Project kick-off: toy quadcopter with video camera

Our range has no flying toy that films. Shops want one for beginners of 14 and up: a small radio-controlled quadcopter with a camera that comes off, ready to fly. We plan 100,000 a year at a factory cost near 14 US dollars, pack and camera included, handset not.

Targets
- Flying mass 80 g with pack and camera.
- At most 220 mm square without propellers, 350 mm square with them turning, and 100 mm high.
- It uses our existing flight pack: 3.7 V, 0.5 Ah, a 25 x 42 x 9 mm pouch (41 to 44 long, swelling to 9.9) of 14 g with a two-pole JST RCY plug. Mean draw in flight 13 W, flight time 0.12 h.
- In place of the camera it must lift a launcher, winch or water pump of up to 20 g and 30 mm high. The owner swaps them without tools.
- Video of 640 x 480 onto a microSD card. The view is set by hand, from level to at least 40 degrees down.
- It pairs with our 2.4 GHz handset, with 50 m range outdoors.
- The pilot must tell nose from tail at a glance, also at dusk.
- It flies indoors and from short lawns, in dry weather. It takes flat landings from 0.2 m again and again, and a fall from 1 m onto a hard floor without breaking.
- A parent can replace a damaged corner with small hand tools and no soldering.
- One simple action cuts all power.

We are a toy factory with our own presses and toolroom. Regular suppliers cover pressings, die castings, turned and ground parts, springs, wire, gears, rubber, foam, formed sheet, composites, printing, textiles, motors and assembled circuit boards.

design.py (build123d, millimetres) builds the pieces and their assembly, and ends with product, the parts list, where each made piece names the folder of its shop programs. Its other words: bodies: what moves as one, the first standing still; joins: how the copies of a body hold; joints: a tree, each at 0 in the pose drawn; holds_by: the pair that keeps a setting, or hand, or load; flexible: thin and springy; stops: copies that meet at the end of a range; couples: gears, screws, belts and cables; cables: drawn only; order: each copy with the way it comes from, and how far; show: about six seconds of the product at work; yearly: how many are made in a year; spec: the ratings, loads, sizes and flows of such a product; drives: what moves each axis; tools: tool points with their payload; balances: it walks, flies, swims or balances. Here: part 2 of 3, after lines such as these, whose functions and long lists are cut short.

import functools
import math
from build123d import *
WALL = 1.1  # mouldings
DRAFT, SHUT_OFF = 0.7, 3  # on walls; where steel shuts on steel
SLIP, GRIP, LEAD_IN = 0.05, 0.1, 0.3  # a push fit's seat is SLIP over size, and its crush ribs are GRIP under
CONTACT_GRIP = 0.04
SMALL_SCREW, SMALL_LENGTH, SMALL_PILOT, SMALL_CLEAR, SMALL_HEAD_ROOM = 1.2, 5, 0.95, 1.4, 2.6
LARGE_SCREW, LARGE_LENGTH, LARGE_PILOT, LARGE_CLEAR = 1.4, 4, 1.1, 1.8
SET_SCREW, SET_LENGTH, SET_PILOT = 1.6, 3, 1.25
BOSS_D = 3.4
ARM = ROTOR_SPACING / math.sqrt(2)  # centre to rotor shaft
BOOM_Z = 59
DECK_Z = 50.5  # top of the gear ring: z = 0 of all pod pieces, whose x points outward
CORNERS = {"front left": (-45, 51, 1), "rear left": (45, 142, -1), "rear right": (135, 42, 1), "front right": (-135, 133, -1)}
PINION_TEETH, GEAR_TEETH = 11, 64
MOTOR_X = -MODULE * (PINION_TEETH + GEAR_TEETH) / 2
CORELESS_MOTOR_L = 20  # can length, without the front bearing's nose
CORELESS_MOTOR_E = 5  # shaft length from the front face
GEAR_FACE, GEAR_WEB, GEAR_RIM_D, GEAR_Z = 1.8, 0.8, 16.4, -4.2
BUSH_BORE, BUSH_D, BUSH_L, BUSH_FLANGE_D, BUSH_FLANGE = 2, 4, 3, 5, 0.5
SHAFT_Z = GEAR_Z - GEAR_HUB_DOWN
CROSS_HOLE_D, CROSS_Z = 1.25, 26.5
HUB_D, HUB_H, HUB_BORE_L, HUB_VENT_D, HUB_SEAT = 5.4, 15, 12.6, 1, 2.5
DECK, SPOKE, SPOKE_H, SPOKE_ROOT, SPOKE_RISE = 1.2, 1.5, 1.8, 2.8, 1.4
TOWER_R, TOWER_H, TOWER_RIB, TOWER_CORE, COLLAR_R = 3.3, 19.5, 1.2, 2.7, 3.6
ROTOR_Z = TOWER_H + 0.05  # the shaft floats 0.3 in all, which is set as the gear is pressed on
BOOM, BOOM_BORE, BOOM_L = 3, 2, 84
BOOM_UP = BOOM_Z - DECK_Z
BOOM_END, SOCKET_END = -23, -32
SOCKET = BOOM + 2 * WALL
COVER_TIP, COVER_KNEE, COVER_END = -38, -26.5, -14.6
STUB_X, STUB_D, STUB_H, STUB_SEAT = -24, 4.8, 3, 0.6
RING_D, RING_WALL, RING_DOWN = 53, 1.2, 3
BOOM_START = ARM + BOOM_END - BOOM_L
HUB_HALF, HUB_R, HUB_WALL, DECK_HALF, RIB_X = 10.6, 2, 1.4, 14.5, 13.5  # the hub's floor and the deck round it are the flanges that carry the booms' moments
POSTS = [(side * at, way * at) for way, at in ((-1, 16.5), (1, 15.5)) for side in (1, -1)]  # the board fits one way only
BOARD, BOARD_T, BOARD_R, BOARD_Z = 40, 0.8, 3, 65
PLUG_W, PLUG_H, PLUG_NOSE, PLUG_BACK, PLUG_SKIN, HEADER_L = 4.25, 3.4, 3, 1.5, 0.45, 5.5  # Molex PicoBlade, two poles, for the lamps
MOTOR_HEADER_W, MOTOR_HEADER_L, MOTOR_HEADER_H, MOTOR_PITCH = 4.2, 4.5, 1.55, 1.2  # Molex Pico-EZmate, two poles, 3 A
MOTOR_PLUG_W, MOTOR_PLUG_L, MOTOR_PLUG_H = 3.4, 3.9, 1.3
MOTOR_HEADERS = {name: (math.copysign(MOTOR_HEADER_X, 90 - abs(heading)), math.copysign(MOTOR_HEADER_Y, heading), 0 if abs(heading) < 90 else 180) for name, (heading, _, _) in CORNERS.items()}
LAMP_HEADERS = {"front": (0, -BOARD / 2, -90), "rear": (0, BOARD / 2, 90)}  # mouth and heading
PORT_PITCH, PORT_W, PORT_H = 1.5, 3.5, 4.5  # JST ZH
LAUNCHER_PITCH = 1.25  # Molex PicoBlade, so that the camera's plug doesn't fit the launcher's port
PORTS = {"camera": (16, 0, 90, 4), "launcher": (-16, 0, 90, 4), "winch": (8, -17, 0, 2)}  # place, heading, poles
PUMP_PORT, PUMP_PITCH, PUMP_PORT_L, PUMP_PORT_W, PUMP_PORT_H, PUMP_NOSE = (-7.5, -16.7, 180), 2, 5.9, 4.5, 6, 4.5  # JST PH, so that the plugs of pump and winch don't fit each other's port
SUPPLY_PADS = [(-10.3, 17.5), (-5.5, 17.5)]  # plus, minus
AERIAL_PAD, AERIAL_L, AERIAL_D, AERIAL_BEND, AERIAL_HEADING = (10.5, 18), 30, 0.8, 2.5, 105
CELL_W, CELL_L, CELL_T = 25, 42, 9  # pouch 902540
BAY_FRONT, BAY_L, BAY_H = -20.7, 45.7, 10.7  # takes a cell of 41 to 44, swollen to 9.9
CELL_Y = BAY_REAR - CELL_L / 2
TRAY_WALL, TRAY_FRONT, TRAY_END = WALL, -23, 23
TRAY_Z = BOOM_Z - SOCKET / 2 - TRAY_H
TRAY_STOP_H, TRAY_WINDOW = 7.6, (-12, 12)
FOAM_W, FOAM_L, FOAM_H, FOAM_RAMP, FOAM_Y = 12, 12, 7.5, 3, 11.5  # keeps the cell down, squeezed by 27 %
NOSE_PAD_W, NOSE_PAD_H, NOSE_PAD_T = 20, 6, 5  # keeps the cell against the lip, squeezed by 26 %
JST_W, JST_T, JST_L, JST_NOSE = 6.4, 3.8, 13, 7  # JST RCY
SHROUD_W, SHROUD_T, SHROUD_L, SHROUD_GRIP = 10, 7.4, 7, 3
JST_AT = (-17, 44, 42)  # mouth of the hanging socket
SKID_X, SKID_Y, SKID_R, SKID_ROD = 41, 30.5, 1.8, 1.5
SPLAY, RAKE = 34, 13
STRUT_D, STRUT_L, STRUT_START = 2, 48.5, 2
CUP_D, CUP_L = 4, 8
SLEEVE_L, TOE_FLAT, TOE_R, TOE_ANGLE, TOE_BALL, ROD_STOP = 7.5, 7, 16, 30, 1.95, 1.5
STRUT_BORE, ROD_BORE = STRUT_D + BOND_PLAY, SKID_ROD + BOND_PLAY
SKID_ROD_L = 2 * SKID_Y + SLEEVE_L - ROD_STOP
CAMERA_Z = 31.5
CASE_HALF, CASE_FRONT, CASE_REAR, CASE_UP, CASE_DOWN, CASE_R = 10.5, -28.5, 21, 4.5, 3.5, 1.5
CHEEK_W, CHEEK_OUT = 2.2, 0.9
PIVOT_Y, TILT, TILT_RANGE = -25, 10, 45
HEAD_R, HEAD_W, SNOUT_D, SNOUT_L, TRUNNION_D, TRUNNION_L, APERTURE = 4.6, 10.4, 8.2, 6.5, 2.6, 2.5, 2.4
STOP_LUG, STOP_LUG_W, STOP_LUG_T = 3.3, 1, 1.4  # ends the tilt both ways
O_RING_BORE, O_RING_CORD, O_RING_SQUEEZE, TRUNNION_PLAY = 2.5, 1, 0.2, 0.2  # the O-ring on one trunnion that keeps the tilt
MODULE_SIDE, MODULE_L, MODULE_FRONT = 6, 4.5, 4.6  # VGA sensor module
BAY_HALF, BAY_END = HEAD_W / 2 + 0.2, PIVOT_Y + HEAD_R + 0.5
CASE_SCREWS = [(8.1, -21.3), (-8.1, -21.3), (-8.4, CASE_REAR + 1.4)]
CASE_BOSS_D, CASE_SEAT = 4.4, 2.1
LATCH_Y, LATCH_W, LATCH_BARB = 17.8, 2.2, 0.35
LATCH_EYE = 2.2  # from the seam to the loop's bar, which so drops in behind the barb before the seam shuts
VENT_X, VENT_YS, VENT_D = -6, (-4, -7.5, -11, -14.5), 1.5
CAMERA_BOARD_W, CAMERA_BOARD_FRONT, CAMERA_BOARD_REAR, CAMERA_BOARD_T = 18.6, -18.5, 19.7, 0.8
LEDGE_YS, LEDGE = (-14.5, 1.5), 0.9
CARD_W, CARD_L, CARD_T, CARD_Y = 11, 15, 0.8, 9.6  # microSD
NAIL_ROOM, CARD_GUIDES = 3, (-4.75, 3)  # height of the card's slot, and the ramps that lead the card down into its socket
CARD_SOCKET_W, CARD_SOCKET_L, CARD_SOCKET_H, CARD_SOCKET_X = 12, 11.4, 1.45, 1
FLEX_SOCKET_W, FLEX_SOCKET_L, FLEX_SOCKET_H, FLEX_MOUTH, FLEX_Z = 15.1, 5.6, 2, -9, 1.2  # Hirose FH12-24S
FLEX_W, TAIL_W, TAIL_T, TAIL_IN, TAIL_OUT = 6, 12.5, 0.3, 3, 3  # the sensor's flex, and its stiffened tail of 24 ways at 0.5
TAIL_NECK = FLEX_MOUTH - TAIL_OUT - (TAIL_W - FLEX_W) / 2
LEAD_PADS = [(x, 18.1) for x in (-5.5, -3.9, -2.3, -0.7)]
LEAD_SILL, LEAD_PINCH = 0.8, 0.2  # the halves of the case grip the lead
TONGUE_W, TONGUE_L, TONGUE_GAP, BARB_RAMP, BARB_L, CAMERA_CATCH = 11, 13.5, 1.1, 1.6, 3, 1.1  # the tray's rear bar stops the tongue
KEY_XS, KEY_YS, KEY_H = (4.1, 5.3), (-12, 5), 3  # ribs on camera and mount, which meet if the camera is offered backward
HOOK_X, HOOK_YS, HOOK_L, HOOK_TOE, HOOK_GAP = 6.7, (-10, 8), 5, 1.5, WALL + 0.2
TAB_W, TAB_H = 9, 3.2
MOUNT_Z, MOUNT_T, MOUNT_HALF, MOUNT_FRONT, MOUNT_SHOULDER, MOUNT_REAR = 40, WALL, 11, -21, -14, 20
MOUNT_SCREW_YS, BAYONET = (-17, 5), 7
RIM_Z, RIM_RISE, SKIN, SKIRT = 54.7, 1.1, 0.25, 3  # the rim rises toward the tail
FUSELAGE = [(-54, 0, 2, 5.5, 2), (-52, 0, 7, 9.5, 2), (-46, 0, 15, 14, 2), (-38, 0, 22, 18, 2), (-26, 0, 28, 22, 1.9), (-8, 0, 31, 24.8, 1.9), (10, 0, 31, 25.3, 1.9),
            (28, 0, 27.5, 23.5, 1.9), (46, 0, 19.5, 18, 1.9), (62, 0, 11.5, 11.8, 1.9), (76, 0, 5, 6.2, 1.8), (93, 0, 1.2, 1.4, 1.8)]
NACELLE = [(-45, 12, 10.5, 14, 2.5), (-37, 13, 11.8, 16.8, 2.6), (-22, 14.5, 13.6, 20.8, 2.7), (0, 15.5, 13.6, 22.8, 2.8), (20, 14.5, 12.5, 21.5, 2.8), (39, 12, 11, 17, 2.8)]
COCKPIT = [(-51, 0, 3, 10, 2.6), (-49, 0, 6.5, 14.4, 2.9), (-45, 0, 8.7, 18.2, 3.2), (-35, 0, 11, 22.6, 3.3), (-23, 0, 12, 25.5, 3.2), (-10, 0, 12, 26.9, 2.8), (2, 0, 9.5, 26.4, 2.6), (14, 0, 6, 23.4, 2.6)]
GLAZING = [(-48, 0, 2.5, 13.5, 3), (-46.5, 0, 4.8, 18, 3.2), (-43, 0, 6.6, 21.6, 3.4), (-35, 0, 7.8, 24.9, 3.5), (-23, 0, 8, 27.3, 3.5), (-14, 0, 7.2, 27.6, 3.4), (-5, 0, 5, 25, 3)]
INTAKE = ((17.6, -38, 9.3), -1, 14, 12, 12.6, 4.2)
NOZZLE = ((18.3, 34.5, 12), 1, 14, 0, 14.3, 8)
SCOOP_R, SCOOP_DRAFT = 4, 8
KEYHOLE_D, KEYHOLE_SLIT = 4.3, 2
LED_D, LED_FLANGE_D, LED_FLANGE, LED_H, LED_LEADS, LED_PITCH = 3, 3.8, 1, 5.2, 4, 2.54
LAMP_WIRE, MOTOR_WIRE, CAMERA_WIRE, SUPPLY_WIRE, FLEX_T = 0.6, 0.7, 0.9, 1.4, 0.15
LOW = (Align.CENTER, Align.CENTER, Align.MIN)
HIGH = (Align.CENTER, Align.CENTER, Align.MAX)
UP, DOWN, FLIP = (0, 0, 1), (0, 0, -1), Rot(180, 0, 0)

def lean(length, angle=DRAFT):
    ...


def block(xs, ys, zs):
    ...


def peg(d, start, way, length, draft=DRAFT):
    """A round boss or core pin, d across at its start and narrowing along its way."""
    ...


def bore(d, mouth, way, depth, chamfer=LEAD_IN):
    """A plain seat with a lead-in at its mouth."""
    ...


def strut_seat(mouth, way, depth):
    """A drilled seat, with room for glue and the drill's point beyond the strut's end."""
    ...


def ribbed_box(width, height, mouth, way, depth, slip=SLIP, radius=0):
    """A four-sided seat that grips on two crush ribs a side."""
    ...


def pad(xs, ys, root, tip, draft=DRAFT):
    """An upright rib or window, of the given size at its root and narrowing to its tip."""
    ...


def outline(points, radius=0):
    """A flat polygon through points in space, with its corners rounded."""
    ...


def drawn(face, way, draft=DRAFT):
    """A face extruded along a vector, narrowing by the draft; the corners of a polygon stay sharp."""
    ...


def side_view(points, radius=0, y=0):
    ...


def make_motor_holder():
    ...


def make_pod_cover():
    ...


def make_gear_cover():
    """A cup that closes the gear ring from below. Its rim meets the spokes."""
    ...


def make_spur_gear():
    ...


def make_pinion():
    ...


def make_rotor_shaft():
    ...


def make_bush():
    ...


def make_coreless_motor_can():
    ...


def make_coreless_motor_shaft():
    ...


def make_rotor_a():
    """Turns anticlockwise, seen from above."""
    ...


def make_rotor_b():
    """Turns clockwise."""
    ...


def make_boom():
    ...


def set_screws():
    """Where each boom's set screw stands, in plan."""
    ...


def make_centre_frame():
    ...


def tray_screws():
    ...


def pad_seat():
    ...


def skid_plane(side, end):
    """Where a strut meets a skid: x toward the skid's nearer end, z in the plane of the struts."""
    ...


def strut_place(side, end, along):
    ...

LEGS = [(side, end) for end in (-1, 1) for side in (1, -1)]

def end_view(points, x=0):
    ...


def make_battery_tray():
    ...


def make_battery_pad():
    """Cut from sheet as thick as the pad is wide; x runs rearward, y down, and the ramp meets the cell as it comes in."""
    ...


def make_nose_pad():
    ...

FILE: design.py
def make_rod(d, length):
    with BuildPart() as rod:
        Cylinder(d / 2, length, align=LOW)
    return rod.part


def make_strut():
    return make_rod(STRUT_D, STRUT_L)


def make_skid_rod():
    return make_rod(SKID_ROD, SKID_ROD_L)


def strut_cup():
    """The socket on a skid fitting, and its bore."""
    section = [(0, 0), (SKID_R - 0.3, 0), (CUP_D / 2, STRUT_START + 0.5), (CUP_D / 2, CUP_L), (0, CUP_L)]
    return [Rot(0, -RAKE, 0) * solid for solid in (Solid.revolve(side_view(section), 360, Axis.Z), strut_seat((0, 0, CUP_L), DOWN, CUP_L - STRUT_START))]


def make_skid_toe():
    with BuildPart() as toe:
        with BuildLine(Plane.XZ):
            Line((-SLEEVE_L, 0), (TOE_FLAT, 0))
            bend = JernArc((TOE_FLAT, 0), (1, 0), TOE_R, TOE_ANGLE)
        with BuildSketch(Plane.YZ.offset(-SLEEVE_L)):
            Circle(SKID_R)
        sweep()
        turn = math.radians(TOE_ANGLE)
        with Locations((TOE_FLAT + TOE_R * math.sin(turn), 0, TOE_R * (1 - math.cos(turn)))):
            Sphere(TOE_BALL)
        cup, seat = strut_cup()
        add(cup)
        add([seat, bore(ROD_BORE, (-SLEEVE_L, 0, 0), (1, 0, 0), SLEEVE_L - ROD_STOP)], mode=Mode.SUBTRACT)
    return toe.part


def make_skid_heel():
    with BuildPart() as heel:
        Cylinder(SKID_R, 2 * SLEEVE_L, rotation=(0, 90, 0))
        fillet(heel.edges().sort_by(Axis.X)[-1], 0.6)
        cup, seat = strut_cup()
        add(cup)
        add([seat, bore(ROD_BORE, (SLEEVE_L, 0, 0), (-1, 0, 0), 2 * SLEEVE_L)], mode=Mode.SUBTRACT)
    return heel.part


# ================================================================ camera
def case_plan(inset=0):
    x, front, rear, bay, end = CASE_HALF - inset, CASE_FRONT + inset, CASE_REAR - inset, BAY_HALF + inset, BAY_END + inset
    face = outline([(x, front, 0), (x, rear, 0), (-x, rear, 0), (-x, front, 0), (-bay, front, 0), (-bay, end, 0), (bay, end, 0), (bay, front, 0)])
    face = face.fillet_2d(0.3 + inset, [v for v in face.vertices() if abs(v.Y - end) < 0.01])
    return face.fillet_2d(CASE_R - inset, [v for v in face.vertices() if abs(v.X) > bay + 1])


def case_room(height):
    return drawn(case_plan(WALL), (0, 0, height - math.copysign(WALL, height)), 1)


def case_shell(height):
    """One half of the camera's case with its screw bosses, trunnion seats and the ledges that hold the board."""
    way = math.copysign(1, height)
    with BuildPart() as shell:
        add(drawn(case_plan(), (0, 0, height), 1))
        chamfer(shell.faces().sort_by(Axis.Z)[-1 if way > 0 else 0].edges(), 0.35)
        add(case_room(height), mode=Mode.SUBTRACT)
        add([peg(CASE_BOSS_D, (x, y, 0), (0, 0, way), abs(height) - (0.4 if y < 0 else 0)) for x, y in CASE_SCREWS])
        for side in (1, -1):
            add([block((side * (CAMERA_BOARD_W / 2 - LEDGE), side * (CASE_HALF - WALL / 2)), (y - WALL / 2, y + WALL / 2), (way * CAMERA_BOARD_T / 2, height - way * WALL / 2)) for y in LEDGE_YS])
            add(block((side * (BAY_HALF + WALL / 2), side * (HEAD_W / 2 + TRUNNION_L)), (CASE_FRONT + WALL / 2, BAY_END - WALL), (0, height - way * WALL / 2)))
            add(pad((side * (BAY_HALF + 0.1), side * (BAY_HALF + CHEEK_W)), (CASE_FRONT - CHEEK_OUT, CASE_FRONT + WALL / 2), 0, height - way * 0.4, 1))
        add(trunnion_seats(), mode=Mode.SUBTRACT)
    return shell.part


def trunnion_seats():
    """The seats of both trunnions, and the recess whose floor squeezes the O-ring against the head."""
    reach, floor = HEAD_W / 2 + TRUNNION_L + 0.1, HEAD_W / 2 + O_RING_CORD - O_RING_SQUEEZE
    return peg(TRUNNION_D + TRUNNION_PLAY, (-reach, PIVOT_Y, 0), (1, 0, 0), 2 * reach, 0).fuse(peg(O_RING_BORE + 2 * O_RING_CORD + 0.3, (-floor, PIVOT_Y, 0), (1, 0, 0), floor, 0))


def latch_loop(side):
    wall, reach = CASE_HALF + 0.05, LATCH_W / 2 + 0.1
    legs = [block((side * (CASE_HALF - 0.3), side * (wall + WALL)), (LATCH_Y + way * reach, LATCH_Y + way * (reach + WALL)), (0, CASE_UP - 1.5)) for way in (1, -1)]
    ring = block((side * wall, side * (wall + WALL)), (LATCH_Y - reach - WALL, LATCH_Y + reach + WALL), (0.4 - CASE_DOWN, 0))
    return [*legs, ring - block((0, side * 2 * wall), (LATCH_Y - reach, LATCH_Y + reach), (-LATCH_EYE, 0))]


def hook_windows():
    return [block((side * (HOOK_X + WALL), side * (HOOK_X + WALL + HOOK_TOE)), (y - HOOK_L / 2, y + HOOK_L / 2), (CASE_UP - WALL - 0.1, CASE_UP + HOOK_GAP)) for side in (1, -1) for y in HOOK_YS]


def make_camera_top():
    with BuildPart() as top:
        add(case_shell(CASE_UP))
        for side in (1, -1):
            add(latch_loop(side))
            add([block((side * HOOK_X, side * (HOOK_X + WALL + HOOK_TOE)), (y - HOOK_L / 2, y + HOOK_L / 2), (CASE_UP, CASE_UP + HOOK_GAP + WALL)) for y in HOOK_YS])
        add(hook_windows(), mode=Mode.SUBTRACT)
        add(pad((-TAB_W / 2, TAB_W / 2), (CASE_REAR - 0.5 - WALL - 0.2, CASE_REAR - 0.5), CASE_UP, CASE_UP + TAB_H))
        add(pad(KEY_XS, KEY_YS, CASE_UP, CASE_UP + KEY_H))
        add([peg(SMALL_PILOT, (x, y, 0), UP, CASE_UP - WALL, 0) for x, y in CASE_SCREWS], mode=Mode.SUBTRACT)
        add(case_notches(), mode=Mode.SUBTRACT)
        mouth, low, roof = CARD_SOCKET_X + CARD_SOCKET_L / 2 + 0.2, CAMERA_BOARD_T / 2 + CARD_SOCKET_H - 0.1, CASE_UP - WALL + 0.2
        ramp = [(mouth, low), (mouth + 0.3, low), (CASE_HALF - WALL + 0.2, NAIL_ROOM), (CASE_HALF - WALL + 0.2, roof), (mouth - 0.1, roof)]
        add([drawn(side_view(ramp, y=CARD_Y + aside - WALL / 2), (0, WALL, 0), 0) for aside in CARD_GUIDES])
    return top.part


def case_notches():
    """Room for the lens head's stop lug, and ways through the upper half's wall for the card, the sensor's flex and the lead."""
    stop = [Vector(0, along, STOP_LUG_T).rotate(Axis.X, TILT_RANGE) for along in (-0.1, STOP_LUG + 0.1)]
    swing = [(0, stop[0].Y, 0), *stop, (0, STOP_LUG + 0.5, stop[1].Z), (0, STOP_LUG + 0.5, 0)]
    return [drawn(outline([Vector(BAY_HALF - 0.1, PIVOT_Y, 0) + corner for corner in swing]), (STOP_LUG_W + 0.15, 0, 0), 0),
            pad((CASE_HALF - WALL - 0.3, CASE_HALF + 0.2), (CARD_Y - CARD_W / 2 - 0.3, CARD_Y + CARD_W / 2 + 0.3), 0, NAIL_ROOM, SHUT_OFF),
            pad((-FLEX_W / 2 - 0.5, FLEX_W / 2 + 0.5), (BAY_END - 0.2, BAY_END + WALL + 0.3), 0, 2.4, SHUT_OFF),
            pad((LEAD_PADS[0][0] - 0.6, LEAD_PADS[-1][0] + 0.7), (CASE_REAR - WALL - 0.3, CASE_REAR + 0.2), 0, LEAD_SILL + CAMERA_WIRE - LEAD_PINCH, SHUT_OFF)]


def make_camera_bottom():
    with BuildPart() as bottom:
        add(case_shell(-CASE_DOWN))
        catch = 0.45 + WALL - CASE_DOWN
        for side in (1, -1):
            barb = [(CASE_HALF - 0.3, 0), (CASE_HALF, 0), (CASE_HALF + LATCH_BARB, catch + 0.4), (CASE_HALF + LATCH_BARB, catch), (CASE_HALF - 0.3, catch)]
            add(drawn(side_view([(side * x, z) for x, z in barb], y=LATCH_Y - LATCH_W / 2), (0, LATCH_W, 0), 0))
        add(pad((LEAD_PADS[0][0] - 0.45, LEAD_PADS[-1][0] + 0.5), (CASE_REAR - WALL, CASE_REAR), 0, LEAD_SILL, 1))
        for x, y in CASE_SCREWS:
            add([peg(SMALL_CLEAR, (x, y, 0), DOWN, CASE_DOWN, 0), peg(SMALL_HEAD_ROOM, (x, y, -CASE_SEAT), DOWN, CASE_DOWN, 0)], mode=Mode.SUBTRACT)
        with Locations(*[(VENT_X, y, -CASE_DOWN) for y in VENT_YS]):
            Cylinder(VENT_D / 2, WALL, align=LOW, mode=Mode.SUBTRACT)
    return bottom.part


def make_lens_head():
    """Looks along +z and tilts about x."""
    with BuildPart() as head:
        with BuildSketch(Plane.XZ):
            Polygon((0, 0), (SNOUT_D / 2 + lean(SNOUT_L, 1), 0), (SNOUT_D / 2, SNOUT_L - 0.5), (SNOUT_D / 2 - 0.5, SNOUT_L), (0, SNOUT_L), align=None)
        revolve(axis=Axis.Z)
        Cylinder(HEAD_R, HEAD_W + 1, rotation=(0, 90, 0))
        flanks = Face.make_rect(HEAD_W, 4 * HEAD_R)
        add(drawn(flanks, (0, 0, 2 * HEAD_R)) + drawn(flanks, (0, 0, -2 * HEAD_R)), mode=Mode.INTERSECT)
        Cylinder(TRUNNION_D / 2, HEAD_W + 2 * TRUNNION_L, rotation=(0, 90, 0))
        add(peg(O_RING_BORE + 2 * O_RING_CORD, (0, 0, 0), (1, 0, 0), BAY_HALF, 0))  # takes the O-ring's thrust
        add(block((HEAD_W / 2 - 0.5, HEAD_W / 2 + STOP_LUG_W), (0, STOP_LUG_T), (-STOP_LUG, 0)))
        add([peg(APERTURE + 2, (0, 0, SNOUT_L), DOWN, 1, 45), peg(APERTURE, (0, 0, 0), UP, SNOUT_L, 0)], mode=Mode.SUBTRACT)
        add(module_pocket(), mode=Mode.SUBTRACT)
    return head.part


def module_pocket():
    body_front, mouth = MODULE_FRONT - 2, (MODULE_SIDE + SLIP) / 2 + LEAD_IN + lean(HEAD_R + 1, 1)
    return [ribbed_box(MODULE_SIDE, MODULE_SIDE, (0, 0, 0), UP, body_front), pad((-mouth, mouth), (-mouth, mouth), -HEAD_R - 1, 0, 1), peg(MODULE_SIDE - 0.8, (0, 0, body_front), UP, 2.1, 0)]


def make_friction_ring():
    with BuildPart() as ring:
        Torus((O_RING_BORE + O_RING_CORD) / 2, O_RING_CORD / 2)
    return ring.part


def make_camera_module():
    with BuildPart() as module:
        with Locations((0, 0, MODULE_FRONT - MODULE_L)):
            Box(MODULE_SIDE, MODULE_SIDE, MODULE_L - 2, align=LOW)
            Cylinder(MODULE_SIDE / 2 - 0.5, MODULE_L, align=LOW)
        add(peg(APERTURE, (0, 0, MODULE_FRONT), DOWN, 0.4, 55), mode=Mode.SUBTRACT)
    return module.part


def make_flex_tail():
    """The end of the module's flex, where its tracks fan out to the stiffened tail."""
    with BuildPart() as tail:
        with BuildSketch():
            side = [(FLEX_W / 2, TAIL_NECK), (TAIL_W / 2, FLEX_MOUTH - TAIL_OUT), (TAIL_W / 2, FLEX_MOUTH + TAIL_IN)]
            Polygon(*side, *((-x, y) for x, y in side[::-1]), align=None)
        extrude(amount=TAIL_T / 2, both=True)
    return tail.part


def make_flex_socket():
    """Its mouth on y = 0."""
    # its flip lock is drawn shut and as one with the body
    with BuildPart() as socket:
        Box(FLEX_SOCKET_W, FLEX_SOCKET_L, FLEX_SOCKET_H, align=(Align.CENTER, Align.MIN, Align.MIN))
        with Locations((0, 0, FLEX_Z - CAMERA_BOARD_T / 2)):
            Box(TAIL_W + SLIP, 2 * TAIL_IN, TAIL_T - CONTACT_GRIP, mode=Mode.SUBTRACT)
    return socket.part


def mount_windows():
    """Over each lip, the window through which the mould forms its upper face."""
    lip_top = CAMERA_Z + CASE_UP + HOOK_GAP - MOUNT_Z
    flare = lean(MOUNT_T - lip_top, SHUT_OFF)
    xs = HOOK_X + WALL + 0.15 - flare, HOOK_X + WALL + HOOK_TOE + 0.1 + flare
    return [pad((side * xs[0], side * xs[1]), (y - HOOK_L / 2 - 0.1 - flare, y + HOOK_L / 2 + 0.55 + flare), MOUNT_T, lip_top, SHUT_OFF) for side in (1, -1) for y in HOOK_YS]


def make_camera_mount():
    """z = 0 under the plate. The camera's hooks go up behind the lips and slide forward over them."""
    with BuildPart() as mount:
        with BuildSketch() as plate:
            edge = [(MOUNT_HALF / 2, MOUNT_FRONT), (MOUNT_HALF, MOUNT_SHOULDER - 1), (MOUNT_HALF, MOUNT_REAR)]
            Polygon(*edge, *((-x, y) for x, y in edge[::-1]), align=None)
            fillet(plate.vertices(), 2)
            with Locations((0, sum(MOUNT_SCREW_YS) / 2)):
                RectangleRounded(2 * KEY_XS[0] - 1, MOUNT_SCREW_YS[1] - MOUNT_SCREW_YS[0] - 8, 2, mode=Mode.SUBTRACT)
        extrude(amount=MOUNT_T)
        low, rail = CAMERA_Z + CASE_UP + HOOK_GAP - WALL - MOUNT_Z, HOOK_X + WALL + HOOK_TOE + 0.2
        for side in (1, -1):
            add(pad((side * (rail - 0.06), side * (rail + WALL + 0.1)), (MOUNT_SHOULDER, MOUNT_REAR - 2), 0, low))
            add([block((side * (HOOK_X + WALL + 0.2), side * (rail + 0.3)), (y - HOOK_L / 2 - 0.1 - WALL, y + HOOK_L / 2 + 0.5), (low, 0)) for y in HOOK_YS])
            add(pad((side * (rail - 3.2), side * (rail - 2)), (MOUNT_SCREW_YS[1] - BOSS_D, MOUNT_SCREW_YS[1] + 1.5), MOUNT_T, TRAY_Z - MOUNT_Z))
        add(mount_windows(), mode=Mode.SUBTRACT)
        add(pad([-x for x in KEY_XS], KEY_YS, 0, -KEY_H))

        # tongue, whose barb drops behind the camera's tab
        tip, drop = CASE_REAR - 0.5, CAMERA_Z + CASE_UP + TAB_H - CAMERA_CATCH - MOUNT_Z
        add([block((side * TONGUE_W / 2, side * (TONGUE_W / 2 + TONGUE_GAP)), (tip - TONGUE_L, tip), (0, MOUNT_T)) for side in (1, -1)], mode=Mode.SUBTRACT)
        barb = [(tip - 1, MOUNT_T), (tip + BARB_L, MOUNT_T), (tip + BARB_L, drop + BARB_RAMP), (tip + 0.7, drop), (tip + 0.2, drop), (tip + 0.1, 0), (tip - 1, 0)]
        add(drawn(end_view(barb, -TONGUE_W / 2), (TONGUE_W, 0, 0), 0))
        for y in MOUNT_SCREW_YS:
            add(peg(BOSS_D + 0.35 + 2 * WALL, (0, y, MOUNT_T), UP, 1.2))
            add([bore(BOSS_D + 0.3, (0, y, MOUNT_T + 1.2), DOWN, 1.2), peg(LARGE_CLEAR, (0, y, 0), UP, MOUNT_T, 0)], mode=Mode.SUBTRACT)
    return mount.part


# ================================================================ canopy
def even_rows(rows, count):
    """Rows at even steps, on curves that pass through the given ones and never overshoot them."""
    steps = [math.hypot(b[0] - a[0], max(abs(v - u) for u, v in zip(a[1:4], b[1:4]))) for a, b in zip(rows, rows[1:])]
    rates = [[(v - u) / h for u, v in zip(a, b)] for a, b, h in zip(rows, rows[1:], steps)]
    slopes = [rates[0], *([2 * p * q / (p + q) if p * q > 0 else 0 for p, q in zip(a, b)] for a, b in zip(rates, rates[1:])), rates[-1]]
    out = []
    for i in range(count):
        s, k = i * sum(steps) / (count - 1), 0
        while k < len(steps) - 1 and s > steps[k]:
            s, k = s - steps[k], k + 1
        t, h = s / steps[k], steps[k]
        out.append([(1 + 2 * t) * (1 - t) ** 2 * a + t * (1 - t) ** 2 * h * p + t * t * (3 - 2 * t) * b + t * t * (t - 1) * h * q for a, b, p, q in zip(rows[k], rows[k + 1], slopes[k], slopes[k + 1])])
    return out


def hull(rows, count, inset=0):
    """A body of arched sections that stand SKIRT below the rim; with an inset, the room inside it."""
    rows, wires, turns = even_rows(rows, count), [], [k * math.pi / 16 for k in range(17)]
    for k, (y, centre, half, high, n) in enumerate(rows):
        before, after = rows[max(k - 1, 0)], rows[min(k + 1, count - 1)]
        slopes = [(after[i] - before[i]) / (after[0] - before[0]) for i in (2, 3)]
        shift = inset * ((k == 0) - (k == count - 1))
        half, high = (size + slope * shift - inset * math.hypot(1, slope) for size, slope in zip((half, high + SKIRT), slopes))
        radius = lambda t: (abs(math.cos(t)) ** n + abs(math.sin(t)) ** n) ** (-1 / n)
        points = [Vector(centre + half * radius(t) * math.cos(t), y + shift, high * radius(t) * math.sin(t) - SKIRT) for t in turns]
        wires.append(Wire([Edge.make_spline(points, parameters=turns), Edge.make_line(points[-1], points[0])]))
    return Solid.make_loft(wires)


def lamp_plane(end, side=1, inset=0):
    """On a nacelle's end face at its lamp, looking out."""
    (x, y, z), way, slant, turn = end[:4]
    normal = Vector(side * lean(1, turn), way, lean(1, slant)).normalized()
    return Plane(Vector(side * x, y, z) - normal * inset, x_dir=(1, -normal.X / normal.Y, 0), z_dir=normal)


def scoop(end, inset):
    """The hollow in the fuselage that lies open before a lamp."""
    (_, y, _), way, _, _, wall, floor = end
    reach, rise = 25, lean(25, SCOOP_DRAFT)
    corner = Vector(wall - inset, y - way * 14, floor - inset)
    face = outline([corner, corner + (reach, 0, -rise / 2), corner + (reach, 0, reach), corner + (-rise, 0, reach)])
    face = face.fillet_2d(SCOOP_R + inset, face.vertices().sort_by_distance(corner)[:1])
    return drawn(face, (0, way * 45, 0), 0).split(lamp_plane(end, 1, inset), Keep.TOP)


@functools.cache
def canopy_body(inset=0):
    """The canopy's outer form, or with an inset the form that it is drawn over."""
    nacelle = hull(NACELLE, 9, inset)
    for end in (INTAKE, NOZZLE):
        nacelle = nacelle.split(lamp_plane(end, 1, inset), Keep.BOTTOM)
    both = lambda solids: [*solids, *(solid.mirror(Plane.YZ) for solid in solids)]
    fuselage = hull(FUSELAGE, 32, inset).cut(*both([scoop(end, inset) for end in (INTAKE, NOZZLE)]))
    return fuselage.fuse(hull(COCKPIT, 18, inset), hull(GLAZING, 14, inset), *both([nacelle]))


CANOPY = Pos(0, 0, RIM_Z) * Rot(RIM_RISE, 0, 0)


def keyholes():
    """The places, in the canopy's frame, of the booms that pass through its wall along +x."""
    return [CANOPY.inverse() * Pos(0, 0, BOOM_Z) * Rot(0, 0, arm) for arm, _, _ in CORNERS.values()]


def lamps():
    return [lamp_plane(end, side, SKIN) for end in (INTAKE, NOZZLE) for side in (1, -1)]


def make_canopy():
    with BuildPart() as canopy:
        keyhole = peg(KEYHOLE_D, (RING_D / 2, 0, 0), (1, 0, 0), RING_D / 2, 0) + block((RING_D / 2, RING_D), (-KEYHOLE_SLIT / 2, KEYHOLE_SLIT / 2), (-2 * KEYHOLE_D, 0))
        add(canopy_body().split(Plane.XY, Keep.TOP) - canopy_body(SKIN), clean=False)
        add([place * keyhole for place in keyholes()] + [plane * peg(LED_D + 0.1, (0, 0, -0.5), UP, 1.5, 0) for plane in lamps()], clean=False, mode=Mode.SUBTRACT)
    return canopy.part


def make_lamp():
    """Standard 3 mm LED with its flange."""
    with BuildPart() as lamp:
        Cylinder(LED_D / 2, LED_H, align=LOW)
        fillet(lamp.edges().group_by(Axis.Z)[-1], LED_D / 2 - 0.05)
        Cylinder(LED_FLANGE_D / 2, LED_FLANGE, align=LOW)
        with GridLocations(LED_PITCH, 0, 2, 1):
            Box(0.5, 0.5, LED_LEADS, align=HIGH)
    return lamp.part


# ================================================================ boards, plugs and supply
def make_main_board():
    with BuildPart() as board:
        with BuildSketch():
            RectangleRounded(BOARD, BOARD, BOARD_R)
            with Locations(*POSTS):
                Circle(LARGE_CLEAR / 2, mode=Mode.SUBTRACT)
        extrude(amount=BOARD_T)
    return board.part


def make_camera_board():
    with BuildPart() as board:
        with BuildSketch():
            with Locations((0, (CAMERA_BOARD_FRONT + CAMERA_BOARD_REAR) / 2)):
                RectangleRounded(CAMERA_BOARD_W, CAMERA_BOARD_REAR - CAMERA_BOARD_FRONT, 1)
        extrude(amount=CAMERA_BOARD_T)
    return board.part


def make_aerial():
    """A quarter wave of insulated wire that rises from its pad and lies toward the tail."""
    with BuildPart() as aerial:
        with BuildLine(Plane.XZ):
            bend = JernArc((0, 0), (0, 1), AERIAL_BEND, -90)
            Line(bend @ 1, bend @ 1 + Vector(AERIAL_L - bend.length, 0))
        with BuildSketch():
            Circle(AERIAL_D / 2)
        sweep()
    return aerial.part


def plug_nose(width, height, length):
    """A plug's keyed nose, which runs from z = 0 into its socket toward -z."""
    return block((-width / 2, width / 2), (-height / 2, height / 2), (-length, 0)) - block((width / 2 - 0.5, width / 2), (height / 2 - 0.5, height / 2), (-length, 0))


def make_socket(width, height, length, depth, skin=PLUG_SKIN):
    """Its mouth on z = 0, looking up."""
    # a keyed block without contacts or latches
    with BuildPart() as socket:
        Box(width, height, length, align=HIGH)
        add(plug_nose(width - 2 * skin, height - 2 * skin, depth), mode=Mode.SUBTRACT)
    return socket.part


def make_plug(width, height, back, depth, skin=PLUG_SKIN):
    with BuildPart() as plug:
        Box(width, height, back, align=LOW)
        add(plug_nose(width - 2 * skin + CONTACT_GRIP, height - 2 * skin, depth))
    return plug.part


def make_lamp_header():
    return make_socket(PLUG_W, PLUG_H, HEADER_L, PLUG_NOSE)


def make_lamp_plug():
    return make_plug(PLUG_W, PLUG_H, PLUG_BACK, PLUG_NOSE)


def make_motor_header():
    """Its plug is pressed in from above, and the leads leave at x = 0."""
    # without contacts or latches
    with BuildPart() as header:
        Box(MOTOR_HEADER_L, MOTOR_HEADER_W, MOTOR_HEADER_H, align=(Align.MAX, Align.CENTER, Align.MIN))
        with Locations((-MOTOR_HEADER_L / 2, 0, MOTOR_HEADER_H)):
            Box(MOTOR_PLUG_L, MOTOR_PLUG_W - CONTACT_GRIP, MOTOR_PLUG_H, align=HIGH, mode=Mode.SUBTRACT)
        with Locations((0, 0, MOTOR_HEADER_H)):
            Box(MOTOR_HEADER_L, MOTOR_PITCH + MOTOR_WIRE + 0.1, (MOTOR_PLUG_H + MOTOR_WIRE) / 2 + 0.05, align=HIGH, mode=Mode.SUBTRACT)
    return header.part


def make_motor_plug():
    with BuildPart() as plug:
        with Locations((-MOTOR_HEADER_L / 2, 0, MOTOR_HEADER_H)):
            Box(MOTOR_PLUG_L, MOTOR_PLUG_W, MOTOR_PLUG_H, align=HIGH)
    return plug.part


def make_wide_port():
    return make_socket(5 * PORT_PITCH, PORT_W, PORT_H, PLUG_NOSE)


def make_launcher_port():
    return make_socket(PLUG_W + 2 * LAUNCHER_PITCH, PLUG_H, PORT_H, PLUG_NOSE)


def make_narrow_port():
    return make_socket(3 * PORT_PITCH, PORT_W, PORT_H, PLUG_NOSE)


def make_pump_port():
    return make_socket(PUMP_PORT_L, PUMP_PORT_W, PUMP_PORT_H, PUMP_NOSE)


def make_camera_plug():
    return make_plug(5 * PORT_PITCH, PORT_W, PLUG_BACK, PLUG_NOSE)


def make_supply_socket():
    return make_socket(JST_W, JST_T, JST_L, JST_NOSE)


def make_battery_plug():
    return make_plug(JST_W, JST_T, JST_L - JST_NOSE, JST_NOSE)

def make_socket_shroud():
    with BuildPart() as shroud:
        add(drawn(outline([(x * SHROUD_W / 2, y * SHROUD_T / 2, 0) for x, y in ((1, 1), (-1, 1), (-1, -1), (1, -1))], 1), (0, 0, -SHROUD_L), 1))
        add(ribbed_box(JST_W, JST_T, (0, 0, -SHROUD_L), UP, SHROUD_GRIP), mode=Mode.SUBTRACT)
        add(pad((-JST_W / 2 - 0.15, JST_W / 2 + 0.15), (-JST_T / 2 - 0.15, JST_T / 2 + 0.15), 0, SHROUD_GRIP - SHROUD_L, 1), mode=Mode.SUBTRACT)
    return shroud.part


def make_battery():
    with BuildPart() as battery:
        Box(CELL_W, CELL_L, CELL_T, align=LOW)
        fillet(battery.edges().filter_by(Axis.Y), 2)
        chamfer(battery.faces().sort_by(Axis.Y)[0].edges(), 0.8)
    return battery.part


def make_card_socket():
    with BuildPart() as socket:
        Box(CARD_SOCKET_L, CARD_SOCKET_W, CARD_SOCKET_H, align=LOW)
        with Locations((1, 0, CARD_SOCKET_H - CARD_T - 0.2)):
            Box(CARD_SOCKET_L, CARD_W, CARD_T - CONTACT_GRIP, align=LOW, mode=Mode.SUBTRACT)
    return socket.part


def make_memory_card():
    with BuildPart() as card:
        Box(CARD_L, CARD_W, CARD_T, align=(Align.MIN, Align.CENTER, Align.MIN))
    return card.part


def make_screw(d, length):
    """Pan head tapping screw with a cross recess."""
    head, high = 0.95 * d, 0.83 * d
    with BuildPart() as screw:
        with BuildSketch(Plane.XZ) as section:
            Polygon((0, -length), (0.15, -length), (d / 2, 0.8 * d - length), (d / 2, 0), (head, 0), (head, high), (0, high), align=None)
            fillet(section.vertices().group_by(Axis.Y)[-1].sort_by(Axis.X)[-1], high / 2)
        revolve(axis=Axis.Z)
        with Locations((0, 0, high)), PolarLocations(0, 2, 0, 180):
            Box(head * 0.9, d / 4, high / 2, align=HIGH, mode=Mode.SUBTRACT)
    return screw.part


def make_small_screw():
    return make_screw(SMALL_SCREW, SMALL_LENGTH)


def make_large_screw():
    return make_screw(LARGE_SCREW, LARGE_LENGTH)


def make_set_screw():
    """Flat point, with a hexagon socket."""
    with BuildPart() as screw:
        Cylinder(SET_SCREW / 2, SET_LENGTH, align=HIGH)
        chamfer(screw.edges().group_by(Axis.Z)[0], SET_SCREW / 4)
        with BuildSketch():
            RegularPolygon(0.35, 6, major_radius=False)
        extrude(amount=-SET_LENGTH / 2, mode=Mode.SUBTRACT)
    return screw.part


# ================================================================ places
PODS = [Rot(0, 0, heading) * Pos(ARM, 0, DECK_Z) for heading, _, _ in CORNERS.values()]
SPINS = [Pos(pod.position) * Rot(0, 0, blades) for pod, (_, blades, _) in zip(PODS, CORNERS.values())]
BOARD_TOP = BOARD_Z + BOARD_T
HEADERS = [Pos(x, y, BOARD_TOP + PLUG_H / 2) * Rot(0, 0, heading) * Plane.YZ.location for x, y, heading in LAMP_HEADERS.values()]
MOTOR_PLUGS = [Pos(x, y, BOARD_TOP) * Rot(0, 0, heading) for x, y, heading in MOTOR_HEADERS.values()]
MOTORS = [pod * Pos(MOTOR_X, 0, 0) * FLIP for pod in PODS]
FOAM = Plane((FOAM_W / 2, FOAM_Y, BOOM_Z + SOCKET / 2 - HUB_WALL), x_dir=(0, 1, 0), z_dir=(-1, 0, 0)).location
PORT_AT = {name: Pos(x, y, BOARD_TOP + PORT_H) * Rot(0, 0, heading) for name, (x, y, heading, _) in PORTS.items()}
SUPPLY = Pos(JST_AT) * Rot(0, 0, 90) * FLIP
LAMPS = [CANOPY * plane.location * Pos(0, 0, -LED_FLANGE) for plane in lamps()]
HEAD = Pos(0, PIVOT_Y, CAMERA_Z) * Rot(90 + TILT, 0, 0)
CARD_SOCKET_AT = Pos(CARD_SOCKET_X, CARD_Y, CAMERA_Z + CAMERA_BOARD_T / 2)


def point(place, *at):
    return [round(v, 3) for v in (place * Pos(*at)).position]


def heading(place, *way):
    return [round(v, 4) for v in ((place * Pos(*way)).position - place.position).normalized()]


def run(place, *stations, body="airframe"):
    """Points and directions along a wire, given in the frame of a place."""
    return [[body, point(place, *at), heading(place, *way)] for at, way in stations]


def wire(d, colour, *runs):
    return {"d": d, "finish": f"{colour} plastic", "through": [station for part in runs for station in part]}


def motor_leads(k):
    """From the motor's cap over the collar and into the boom; out of the hub, under the board and round its edge to the plug. The plus lead comes first, on pole 1."""
    (_, _, hand), (x, y, _) = list(CORNERS.values())[k], list(MOTOR_HEADERS.values())[k]
    across, along, pole_z = math.copysign(1, x), math.copysign(1, y), MOTOR_HEADER_H - MOTOR_PLUG_H / 2
    under = SOCKET / 2 + 0.55 + BOOM_Z - BOARD_TOP
    for s, colour in zip((1, -1), ("white", "#1c2a6b") if hand > 0 else ("red", "blue")):
        side, pole = s * (MOTOR_WIRE / 2 + 0.03), -s * MOTOR_PITCH / 2
        turn = side * across * along
        yield wire(MOTOR_WIRE, colour, run(PODS[k], ((MOTOR_X + 1.2, s * 1.1, CORELESS_MOTOR_L - 0.4), UP), ((MOTOR_X + 3.8, s * 1.1, CORELESS_MOTOR_L + 2.2), (1, 0, 0)),
                                           ((-4.7 + s * 0.4, -3.6, CORELESS_MOTOR_L + 1.3), (0.2, -1, -0.5)), ((-3.6 + s * 0.9, -6, 15.5), (0, -0.1, -1)),
                                           ((-8, -6.2, 10.6 - s * 0.7), (-1, 0, 0)), ((COVER_END, -4.8, 11.1 - side), (-1, 0.2, 0)), ((-19, -2.4, 10.5 - side), (-0.8, 0.8, -0.4)),
                                           ((BOOM_END - 0.5, side, BOOM_UP), (-1, 0, 0)), ((BOOM_START - ARM - HUB_WALL, side, BOOM_UP), (-1, 0, 0))),
                   run(Location(), ((across * (5.6 - turn), along * (2.8 - turn / 2), BOOM_Z + 2), (across * 0.5, -along * 0.6, 0.7)), ((across * 10, along * (3 - turn), BOARD_TOP + under + 0.4), (across, along * 0.6, 0))),
                   run(MOTOR_PLUGS[k], ((0.5, pole, under), (1, 0, 0)), ((0.5 + (pole_z - under) / 2, pole, (under + pole_z) / 2), UP), ((0.5, pole, pole_z), (-1, 0, 0)),
                       (((MOTOR_PLUG_L - MOTOR_HEADER_L) / 2, pole, pole_z), (-1, 0, 0))))


def lamp_leads(k):
    """Red on pole 1, and with a loop over the board, so that the canopy lifts far enough to reach the plugs."""
    header, lamp, side, end = HEADERS[k // 2], LAMPS[k], -1 if k % 2 else 1, -1 if k < 2 else 1
    for s, colour in zip((1, -1), ("red", "black")):
        loop = [((side * x + end * s * apart, end * y, BOARD_TOP + z + s * 0.3), (side * u, end * v, w)) for x, y, z, apart, (u, v, w) in (
            (2.4, 24.5, 5.5, 0.35, UP), (3.6, 20, 9, 0.2, (0, -1, 0)), (4.4, 11, 9, 0, (0, -1, 0)), (8.6, 7, 8.6, 0, (1, 0, 0)), (12.6, 12, 7.6, 0, (0.1, 1, -0.2)))]
        yield wire(LAMP_WIRE, colour, run(header, ((-s * 0.6, side * 0.4, PLUG_BACK), UP)), run(Location(), *loop), run(lamp, ((s * LED_PITCH / 2, 0, -LED_LEADS), UP)))


def camera_leads():
    """Out of the case's rear wall, across behind the tray and up through the left side of the ring."""
    for k, ((x, y), colour) in enumerate(zip(LEAD_PADS, ("white", "yellow", "black", "red"))):
        f, low = k - 1.5, CAMERA_Z + LEAD_SILL + (CAMERA_WIRE - LEAD_PINCH) / 2
        pin = -f * PORT_PITCH
        yield wire(CAMERA_WIRE, colour, run(Location(), ((x, y, low - 0.2), (0, 1, 0.1)), ((x, CASE_REAR - WALL, low), (0, 1, 0)), ((x, CASE_REAR + 2, low), (0, 1, 0)), ((x + 3, 28.5, 37.5 - f * 0.6), (0.6, 0.2, 1)),
                                            ((9, 28, 42.5 - f), (1, -0.1, 0.2)), ((20.5, 20, 47 - f), (0.4, -1, 0.3)), ((23, 8, 50.5 - f), (0, -1, 0.4)), ((23, pin, 59), UP),
                                            ((23, pin, BOARD_TOP + PORT_H + PLUG_BACK), UP), ((19.5, pin, BOARD_TOP + PORT_H + PLUG_BACK + 3.5), (-1, 0, 0))),
                   run(PORT_AT["camera"], ((pin, 0, PLUG_BACK), DOWN)))


def supply_leads():
    jx, jy, jz = JST_AT
    for (x, y), s, colour in zip(SUPPLY_PADS, (-1, 1), ("red", "black")):
        pin, cell_x, cell_z = jy + s * 1.25, -6 + s * 1.25, TRAY_Z + TRAY_WALL + CELL_T / 2
        yield wire(SUPPLY_WIRE, colour, run(Location(), ((x, y, BOARD_TOP), UP), ((x, y + 5, BOARD_TOP + 5), (0, 1, 0)), ((x - 2, pin - 7, 65.5), (-0.5, 1, -0.8)), ((jx, pin, jz + JST_L), DOWN)))
        yield wire(SUPPLY_WIRE, colour, run(Location(), ((cell_x, CELL_Y + CELL_L / 2, cell_z), (0, 1, 0)), ((cell_x, 36.5, 42), (0, 0.5, -1)), ((jx + 5.5, pin - 1, jz - 11.5), (-1, 0.4, 0)), ((jx, pin, jz - JST_L + JST_NOSE), UP)))


if __name__ == "__main__":
    holder, cover, boom, bush, gear, shaft, pinion = make_motor_holder(), make_pod_cover(), make_boom(), make_bush(), make_spur_gear(), make_rotor_shaft(), make_pinion()
    gear_cover = make_gear_cover()
    can, motor_shaft, rotor_a, rotor_b = make_coreless_motor_can(), make_coreless_motor_shaft(), make_rotor_a(), make_rotor_b()
    strut, rod, toe, heel, lamp = make_strut(), make_skid_rod(), make_skid_toe(), make_skid_heel(), make_lamp()
    small_screw, large_screw, set_screw, wide_port = make_small_screw(), make_large_screw(), make_set_screw(), make_wide_port()
    motor_header, motor_plug, lamp_header, lamp_plug = make_motor_header(), make_motor_plug(), make_lamp_header(), make_lamp_plug()
    assembly = Compound(children=[
        Pos(0, 0, BOOM_Z) * make_centre_frame(),  # Centre frame-1
        Pos(0, 0, TRAY_Z) * make_battery_tray(),  # Battery tray-1
        *[Pos(x, y, BOOM_Z + pad_seat()) * large_screw for x, y in tray_screws()],  # Tray screw
        *[pod * Pos(BOOM_END - BOOM_L, 0, BOOM_UP) * boom for pod in PODS],  # Boom
        *[Pos(x, y, BOOM_Z - BOOM / 2 - SET_LENGTH) * FLIP * set_screw for x, y in set_screws()],  # Boom screw
        *[pod * holder for pod in PODS],  # Motor holder
        *[pod * cover for pod in PODS],  # Pod cover
        *[pod * gear_cover for pod in PODS],  # Gear cover
        *[pod * Pos(STUB_X, 0, -STUB_SEAT) * FLIP * small_screw for pod in PODS],  # Cover screw
        *[pod * Pos(0, 0, TOWER_H - BUSH_FLANGE) * bush for pod in PODS],  # Upper bush
        *[pod * Pos(0, 0, -DECK) * FLIP * bush for pod in PODS],  # Lower bush
        *[place * can for place in MOTORS[::2]],  # Motor can
        *[place * motor_shaft for place in MOTORS[::2]],  # Motor shaft
        *[place * can for place in MOTORS[1::2]],  # Reverse motor can
        *[place * motor_shaft for place in MOTORS[1::2]],  # Reverse motor shaft
        *[pod * Pos(MOTOR_X, 0, -CORELESS_MOTOR_E) * pinion for pod in PODS],  # Pinion
        *[pod * Pos(0, 0, GEAR_Z) * Rot(0, 0, 180 / GEAR_TEETH) * gear for pod in PODS],  # Spur gear
        *[spin * Pos(0, 0, SHAFT_Z) * shaft for spin in SPINS],  # Rotor shaft
        SPINS[0] * Pos(0, 0, ROTOR_Z) * rotor_a,  # Red propeller A-1
        SPINS[1] * Pos(0, 0, ROTOR_Z) * rotor_b,  # Black propeller B-1
        SPINS[2] * Pos(0, 0, ROTOR_Z) * rotor_a,  # Black propeller A-1
        SPINS[3] * Pos(0, 0, ROTOR_Z) * rotor_b,  # Red propeller B-1
        *[spin * Pos(0, -HUB_SEAT, CROSS_Z) * Rot(90, 0, 0) * small_screw for spin in SPINS],  # Hub screw
        *[strut_place(*leg, STRUT_START) * strut for leg in LEGS],  # Strut
        *[skid_plane(side, -1).location * toe for side in (1, -1)],  # Skid toe
        *[skid_plane(side, 1).location * heel for side in (1, -1)],  # Skid heel
        *[Pos(side * SKID_X, SKID_Y + SLEEVE_L, SKID_R) * Rot(90, 0, 0) * rod for side in (1, -1)],  # Skid rod
        Pos(0, 0, BOARD_Z) * make_main_board(),  # Main board-1
        *[Pos(x, y, BOARD_TOP) * large_screw for x, y in POSTS],  # Board screw
        *[place * motor_header for place in MOTOR_PLUGS],  # Motor header
        *[place * motor_plug for place in MOTOR_PLUGS],  # Motor plug
        *[place * lamp_header for place in HEADERS],  # Board header
        *[place * lamp_plug for place in HEADERS],  # Board plug
        PORT_AT["camera"] * wide_port,  # Four-pin port-1
        PORT_AT["launcher"] * make_launcher_port(),  # Launcher port-1
        PORT_AT["winch"] * make_narrow_port(),  # Two-pin port-1
        Pos(*PUMP_PORT[:2], BOARD_TOP + PUMP_PORT_H) * Rot(0, 0, PUMP_PORT[2]) * make_pump_port(),  # Pump port-1
        Pos(*AERIAL_PAD, BOARD_TOP) * Rot(0, 0, AERIAL_HEADING) * make_aerial(),  # Aerial-1
        PORT_AT["camera"] * make_camera_plug(),  # Camera plug-1
        Pos(0, CELL_Y, TRAY_Z + TRAY_WALL) * make_battery(),  # Battery-1
        FOAM * make_battery_pad(),  # Battery pad-1
        Pos(0, BAY_FRONT, TRAY_Z + TRAY_STOP_H - NOSE_PAD_H / 2) * Rot(-90, 0, 0) * make_nose_pad(),  # Nose pad-1
        SUPPLY * make_supply_socket(),  # Supply socket-1
        SUPPLY * make_socket_shroud(),  # Socket shroud-1
        SUPPLY * make_battery_plug(),  # Battery plug-1
        Pos(0, 0, MOUNT_Z) * make_camera_mount(),  # Camera mount-1
        *[Pos(0, y, MOUNT_Z) * FLIP * large_screw for y in MOUNT_SCREW_YS],  # Mount screw
        Pos(0, 0, CAMERA_Z) * make_camera_top(),  # Camera top-1
        Pos(0, 0, CAMERA_Z) * make_camera_bottom(),  # Camera bottom-1
        *[Pos(x, y, CAMERA_Z - CASE_SEAT) * FLIP * small_screw for x, y in CASE_SCREWS],  # Camera screw
        Pos(0, 0, CAMERA_Z - CAMERA_BOARD_T / 2) * make_camera_board(),  # Camera board-1
        CARD_SOCKET_AT * make_card_socket(),  # Card socket-1
        CARD_SOCKET_AT * Pos(1 - CARD_SOCKET_L / 2, 0, CARD_SOCKET_H - CARD_T - 0.2) * make_memory_card(),  # Memory card-1
        HEAD * make_lens_head(),  # Lens head-1
        HEAD * Pos(-(HEAD_W + O_RING_CORD - O_RING_SQUEEZE) / 2, 0, 0) * Rot(0, 90, 0) * make_friction_ring(),  # Friction ring-1
        HEAD * make_camera_module(),  # Camera module-1
        Pos(0, 0, CAMERA_Z + FLEX_Z) * make_flex_tail(),  # Flex tail-1
        Pos(0, FLEX_MOUTH, CAMERA_Z + CAMERA_BOARD_T / 2) * make_flex_socket(),  # Flex socket-1
        CANOPY * make_canopy(),  # Canopy-1
        *[place * lamp for place in LAMPS[:2]],  # White LED
        *[place * lamp for place in LAMPS[2:]],  # Red LED
    ])


# ================================================================ product
PROPELLERS = ["Red propeller A-1", "Black propeller B-1", "Black propeller A-1", "Red propeller B-1"]
ARMS = list(enumerate(CORNERS, 1))
# A motor's hand is seen from its shaft's end, which points down, and so is that of its rotor seen from above.
MOTOR = "coreless motor 7 x 20, shaft 1, 3.7 V, 48000 rpm, anticlockwise, leads AWG 28, white plus"
REVERSE_MOTOR = "coreless motor 7 x 20, shaft 1, 3.7 V, 48000 rpm, clockwise, leads AWG 28, red plus"
CANS, MOTOR_SHAFTS = ([f"{kind} {part}-{n}" for n in (1, 2) for kind in ("Motor", "Reverse motor")] for part in ("can", "shaft"))
SENSOR = "VGA camera module 640 x 480 with lens, 6 x 6 x 4.5, on a flex 19 long with a tail of 24 ways, 2.8 V"
BUSH = {"bought": "flanged sintered bronze bush 2 x 4 x 3, flange 5 x 0.5", "material": "sintered bronze", "finish": "bronze", "grams": 0.2}


def moulded(folder, finish="black plastic", material="ABS"):
    return {"folder": folder, "material": material, "finish": finish}


def connector(name, grams, finish="white plastic"):
    return {"bought": name, "material": "PA6", "finish": finish, "grams": grams}


def carbon(name, grams):
    return {"bought": name, "material": "carbon fibre", "finish": "#2b2b2e plastic", "grams": grams}


def copies(name, count):
    return [f"{name}-{n}" for n in range(1, count + 1)]


def put(names, way=None, travel=10):
    return {"put": [names] if isinstance(names, str) else names, **({"from": list(way), "travel": travel} if way else {})}


def arm_steps(n, name):
    out, back, pod = heading(PODS[n - 1], 1, 0, 0), heading(PODS[n - 1], -1, 0, 0), n - 1
    return [{"group": f"{name} shaft", "steps": [put(f"Rotor shaft-{n}"), put(f"Spur gear-{n}", DOWN, 8)]},
            {"group": f"{name} motor", "steps": [put([CANS[pod], MOTOR_SHAFTS[pod]]), put(f"Pinion-{n}", DOWN, 6)]},
            {"group": f"{name} arm", "steps": [put(f"Motor holder-{n}"), put(f"Upper bush-{n}", UP, 5), put(f"Lower bush-{n}", DOWN, 28), put(f"@{name} shaft", DOWN, 60), put(f"@{name} motor", UP, 28), put(f"Gear cover-{n}", DOWN, 28),
                                               put(f"Boom-{n}", back), put(f"Pod cover-{n}", back, BOOM_L + 22), put(f"Cover screw-{n}", DOWN, 12)]},
            put(f"@{name} arm", out, 20), put(f"Boom screw-{n}", DOWN, 6), put(PROPELLERS[pod], UP, 16), put(f"Hub screw-{n}", heading(SPINS[pod], 0, -1, 0), 8)]


def leg_steps(n, leg):
    way = heading(strut_place(*leg, 0), *DOWN)
    return [put(f"Strut-{n}", way, 14), put(f"Skid toe-{n}" if n <= 2 else f"Skid heel-{n - 2}", way, 9)]


ON_BOARD = copies("Motor header", 4) + copies("Board header", 2) + ["Four-pin port-1", "Launcher port-1", "Two-pin port-1", "Pump port-1", "Aerial-1"]

product = {
    "name": "Toy camera quadcopter with geared rotors",
    "yearly": 100000,
    "pieces": {
        "Centre frame": moulded("centre_frame"),
        "Battery tray": moulded("battery_tray"),
        "Motor holder": moulded("motor_holder"),
        "Pod cover": moulded("pod_cover"),
        "Gear cover": moulded("gear_cover"),
        "Red propeller A": moulded("propeller_a", "#f0343a plastic", material="PP"),
        "Red propeller B": moulded("propeller_b", "#f0343a plastic", material="PP"),
        "Black propeller A": moulded("propeller_a", material="PP"),
        "Black propeller B": moulded("propeller_b", material="PP"),
        "Spur gear": moulded("spur_gear", "white plastic", "acetal (POM)"),
        "Skid toe": moulded("skid_toe"),
        "Skid heel": moulded("skid_heel"),
        "Camera mount": moulded("camera_mount"),
        "Camera top": moulded("camera_top"),
        "Camera bottom": moulded("camera_bottom"),
        "Lens head": moulded("lens_head"),
        "Socket shroud": moulded("socket_shroud"),
        "Battery pad": {"folder": "battery_pad", "material": "foam", "finish": "black rubber"},
        "Nose pad": {"folder": "nose_pad", "material": "foam", "finish": "black rubber"},
        "Canopy": {"folder": "canopy", "material": "PET", "finish": "#7d8374 plastic", "flexible": True},
        "Pinion": {"folder": "pinion", "material": "brass C360", "finish": "brass"},
        "Rotor shaft": {"folder": "rotor_shaft", "material": "stainless steel 304", "finish": "steel"},
        "Main board": {"folder": "main_board", "material": "FR4", "finish": "blue plastic"},
        "Camera board": {"folder": "camera_board", "material": "FR4", "finish": "green plastic"},
        "Boom": carbon("pultruded carbon fibre square tube 3 x 3, bore 2, 84 long", 0.76),
        "Strut": carbon("pultruded carbon fibre rod 2 x 48.5", 0.23),
        "Skid rod": carbon("pultruded carbon fibre rod 1.5 x 67", 0.18),
        **{name: {"bought": motor, "material": "steel, nickel plated", "finish": "nickel", "grams": 3.31} for name, motor in (("Motor can", MOTOR), ("Reverse motor can", REVERSE_MOTOR))},
        **{name: {"bought": motor, "material": "stainless steel", "finish": "steel", "grams": 0.18} for name, motor in (("Motor shaft", MOTOR), ("Reverse motor shaft", REVERSE_MOTOR))},
        "Upper bush": BUSH,
        "Lower bush": BUSH,
        "Battery": {"bought": "lithium polymer pouch cell 902540, 3.7 V, 0.5 Ah, 25C, with protection board and leads", "material": "foil pouch, lithium polymer", "finish": "silver foil", "grams": 14},
        "Supply socket": connector("JST RCY socket housing with pins, 2 poles", 0.25, "red plastic"),
        "Battery plug": connector("JST RCY plug, 2 poles", 0.2, "red plastic"),
        "Motor header": connector("Molex Pico-EZmate header 78171-0002, 2 poles, 3 A", 0.04),
        "Motor plug": connector("Molex Pico-EZmate crimp plug 78172-0002, 2 poles, 3 A", 0.04),
        "Board header": connector("Molex PicoBlade right-angle header 53048-0210, 2 poles", 0.06),
        "Board plug": connector("Molex PicoBlade crimp plug 51021-0200, 2 poles", 0.04),
        "Four-pin port": connector("JST ZH header B4B-ZR, 4 poles, 1.5 mm pitch", 0.1),
        "Launcher port": connector("Molex PicoBlade header 53047-0410, 4 poles, 1.25 mm pitch", 0.1),
        "Two-pin port": connector("JST ZH header B2B-ZR, 2 poles, 1.5 mm pitch", 0.06),
        "Pump port": connector("JST PH header B2B-PH-K, 2 poles, 2 mm pitch", 0.12),
        "Camera plug": connector("JST ZH plug ZHR-4, 4 poles", 0.08),
        "Aerial": {"bought": "insulated wire 0.8 x 30, quarter wave at 2.4 GHz", "material": "copper", "finish": "grey plastic", "grams": 0.04},
        "Card socket": {"bought": "microSD socket, push-pull, 1.45 high", "material": "stainless steel", "finish": "steel", "grams": 0.3},
        "Memory card": {"bought": "microSD card 2 GB", "material": "plastic", "finish": "black plastic", "grams": 0.25},
        "Camera module": {"bought": SENSOR, "material": "plastic", "finish": "black plastic", "grams": 0.2},
        "Flex tail": {"bought": SENSOR, "material": "plastic", "finish": "#b8742a plastic", "grams": 0.05},
        "Flex socket": connector("Hirose FH12-24S-0.5SH flex socket with flip lock, 24 ways", 0.25),
        "Friction ring": {"bought": f"ORING {O_RING_BORE}x{O_RING_CORD}"},
        "Boom screw": {"bought": f"ISO4026 M{SET_SCREW}x{SET_LENGTH}"},
        "White LED": {"bought": "LED 3", "finish": "clear"},
        "Red LED": {"bought": "LED 3", "finish": "red plastic"},
        **{name: {"bought": f"TAPPING {SMALL_SCREW}x{SMALL_LENGTH}"} for name in ("Hub screw", "Cover screw", "Camera screw")},
        **{name: {"bought": f"TAPPING {LARGE_SCREW}x{LARGE_LENGTH}"} for name in ("Tray screw", "Board screw", "Mount screw")},
    },
    "bodies": {
        "airframe": ["Centre frame-1"],
        **{f"{name} rotor": [PROPELLERS[n - 1], f"Rotor shaft-{n}", f"Spur gear-{n}", f"Hub screw-{n}"] for n, name in ARMS},
        **{f"{name} motor": [MOTOR_SHAFTS[n - 1], f"Pinion-{n}"] for n, name in ARMS},
        "lens": ["Lens head-1", "Camera module-1", "Friction ring-1"],
    },
    # The supply socket, with its shroud and the battery's plug, hangs on its leads alone
    "joins": [
        *[[f"{a}-{n}", f"{b}-{n}", "press"] for n, _ in ARMS for a, b in (("Upper bush", "Motor holder"), ("Lower bush", "Motor holder"), ("Spur gear", "Rotor shaft"), ("Motor plug", "Motor header"))],
        *[[CANS[n - 1], f"Motor holder-{n}", "press"] for n, _ in ARMS],
        *[[f"Pinion-{n}", MOTOR_SHAFTS[n - 1], "press"] for n, _ in ARMS],
        *[[f"{part}-{n}", f"Motor holder-{n}", "glue"] for n, _ in ARMS for part in ("Boom", "Gear cover")],
        *[[name, "Centre frame-1", "press"] for name in copies("Boom", 4)],
        *[["Canopy-1", name, "snap"] for name in copies("Boom", 4)],
        *[[name, other, "glue"] for name, fitting in zip(copies("Strut", 4), copies("Skid toe", 2) + copies("Skid heel", 2)) for other in ("Battery tray-1", fitting)],
        *[[f"Skid rod-{n}", f"{fitting}-{n}", "glue"] for n in (1, 2) for fitting in ("Skid toe", "Skid heel")],
        *[[name, "Main board-1", "solder"] for name in ON_BOARD],
        *[[a, b, "press"] for a, b in zip(copies("Board plug", 2), copies("Board header", 2))],
        *[[name, "Canopy-1", "glue"] for name in copies("White LED", 2) + copies("Red LED", 2)],
        ["Camera plug-1", "Four-pin port-1", "press"],
        ["Socket shroud-1", "Supply socket-1", "press"],
        ["Battery plug-1", "Supply socket-1", "press"],
        ["Battery pad-1", "Centre frame-1", "glue"],
        ["Nose pad-1", "Battery tray-1", "glue"],
        ["Camera top-1", "Camera mount-1", "snap"],
        ["Camera bottom-1", "Camera top-1", "snap"],
        ["Card socket-1", "Camera board-1", "solder"],
        ["Flex socket-1", "Camera board-1", "solder"],
        ["Flex tail-1", "Flex socket-1", "press"],
        ["Memory card-1", "Card socket-1", "press"],
        ["Camera module-1", "Lens head-1", "press"],
        ["Friction ring-1", "Lens head-1", "press"],
    ],
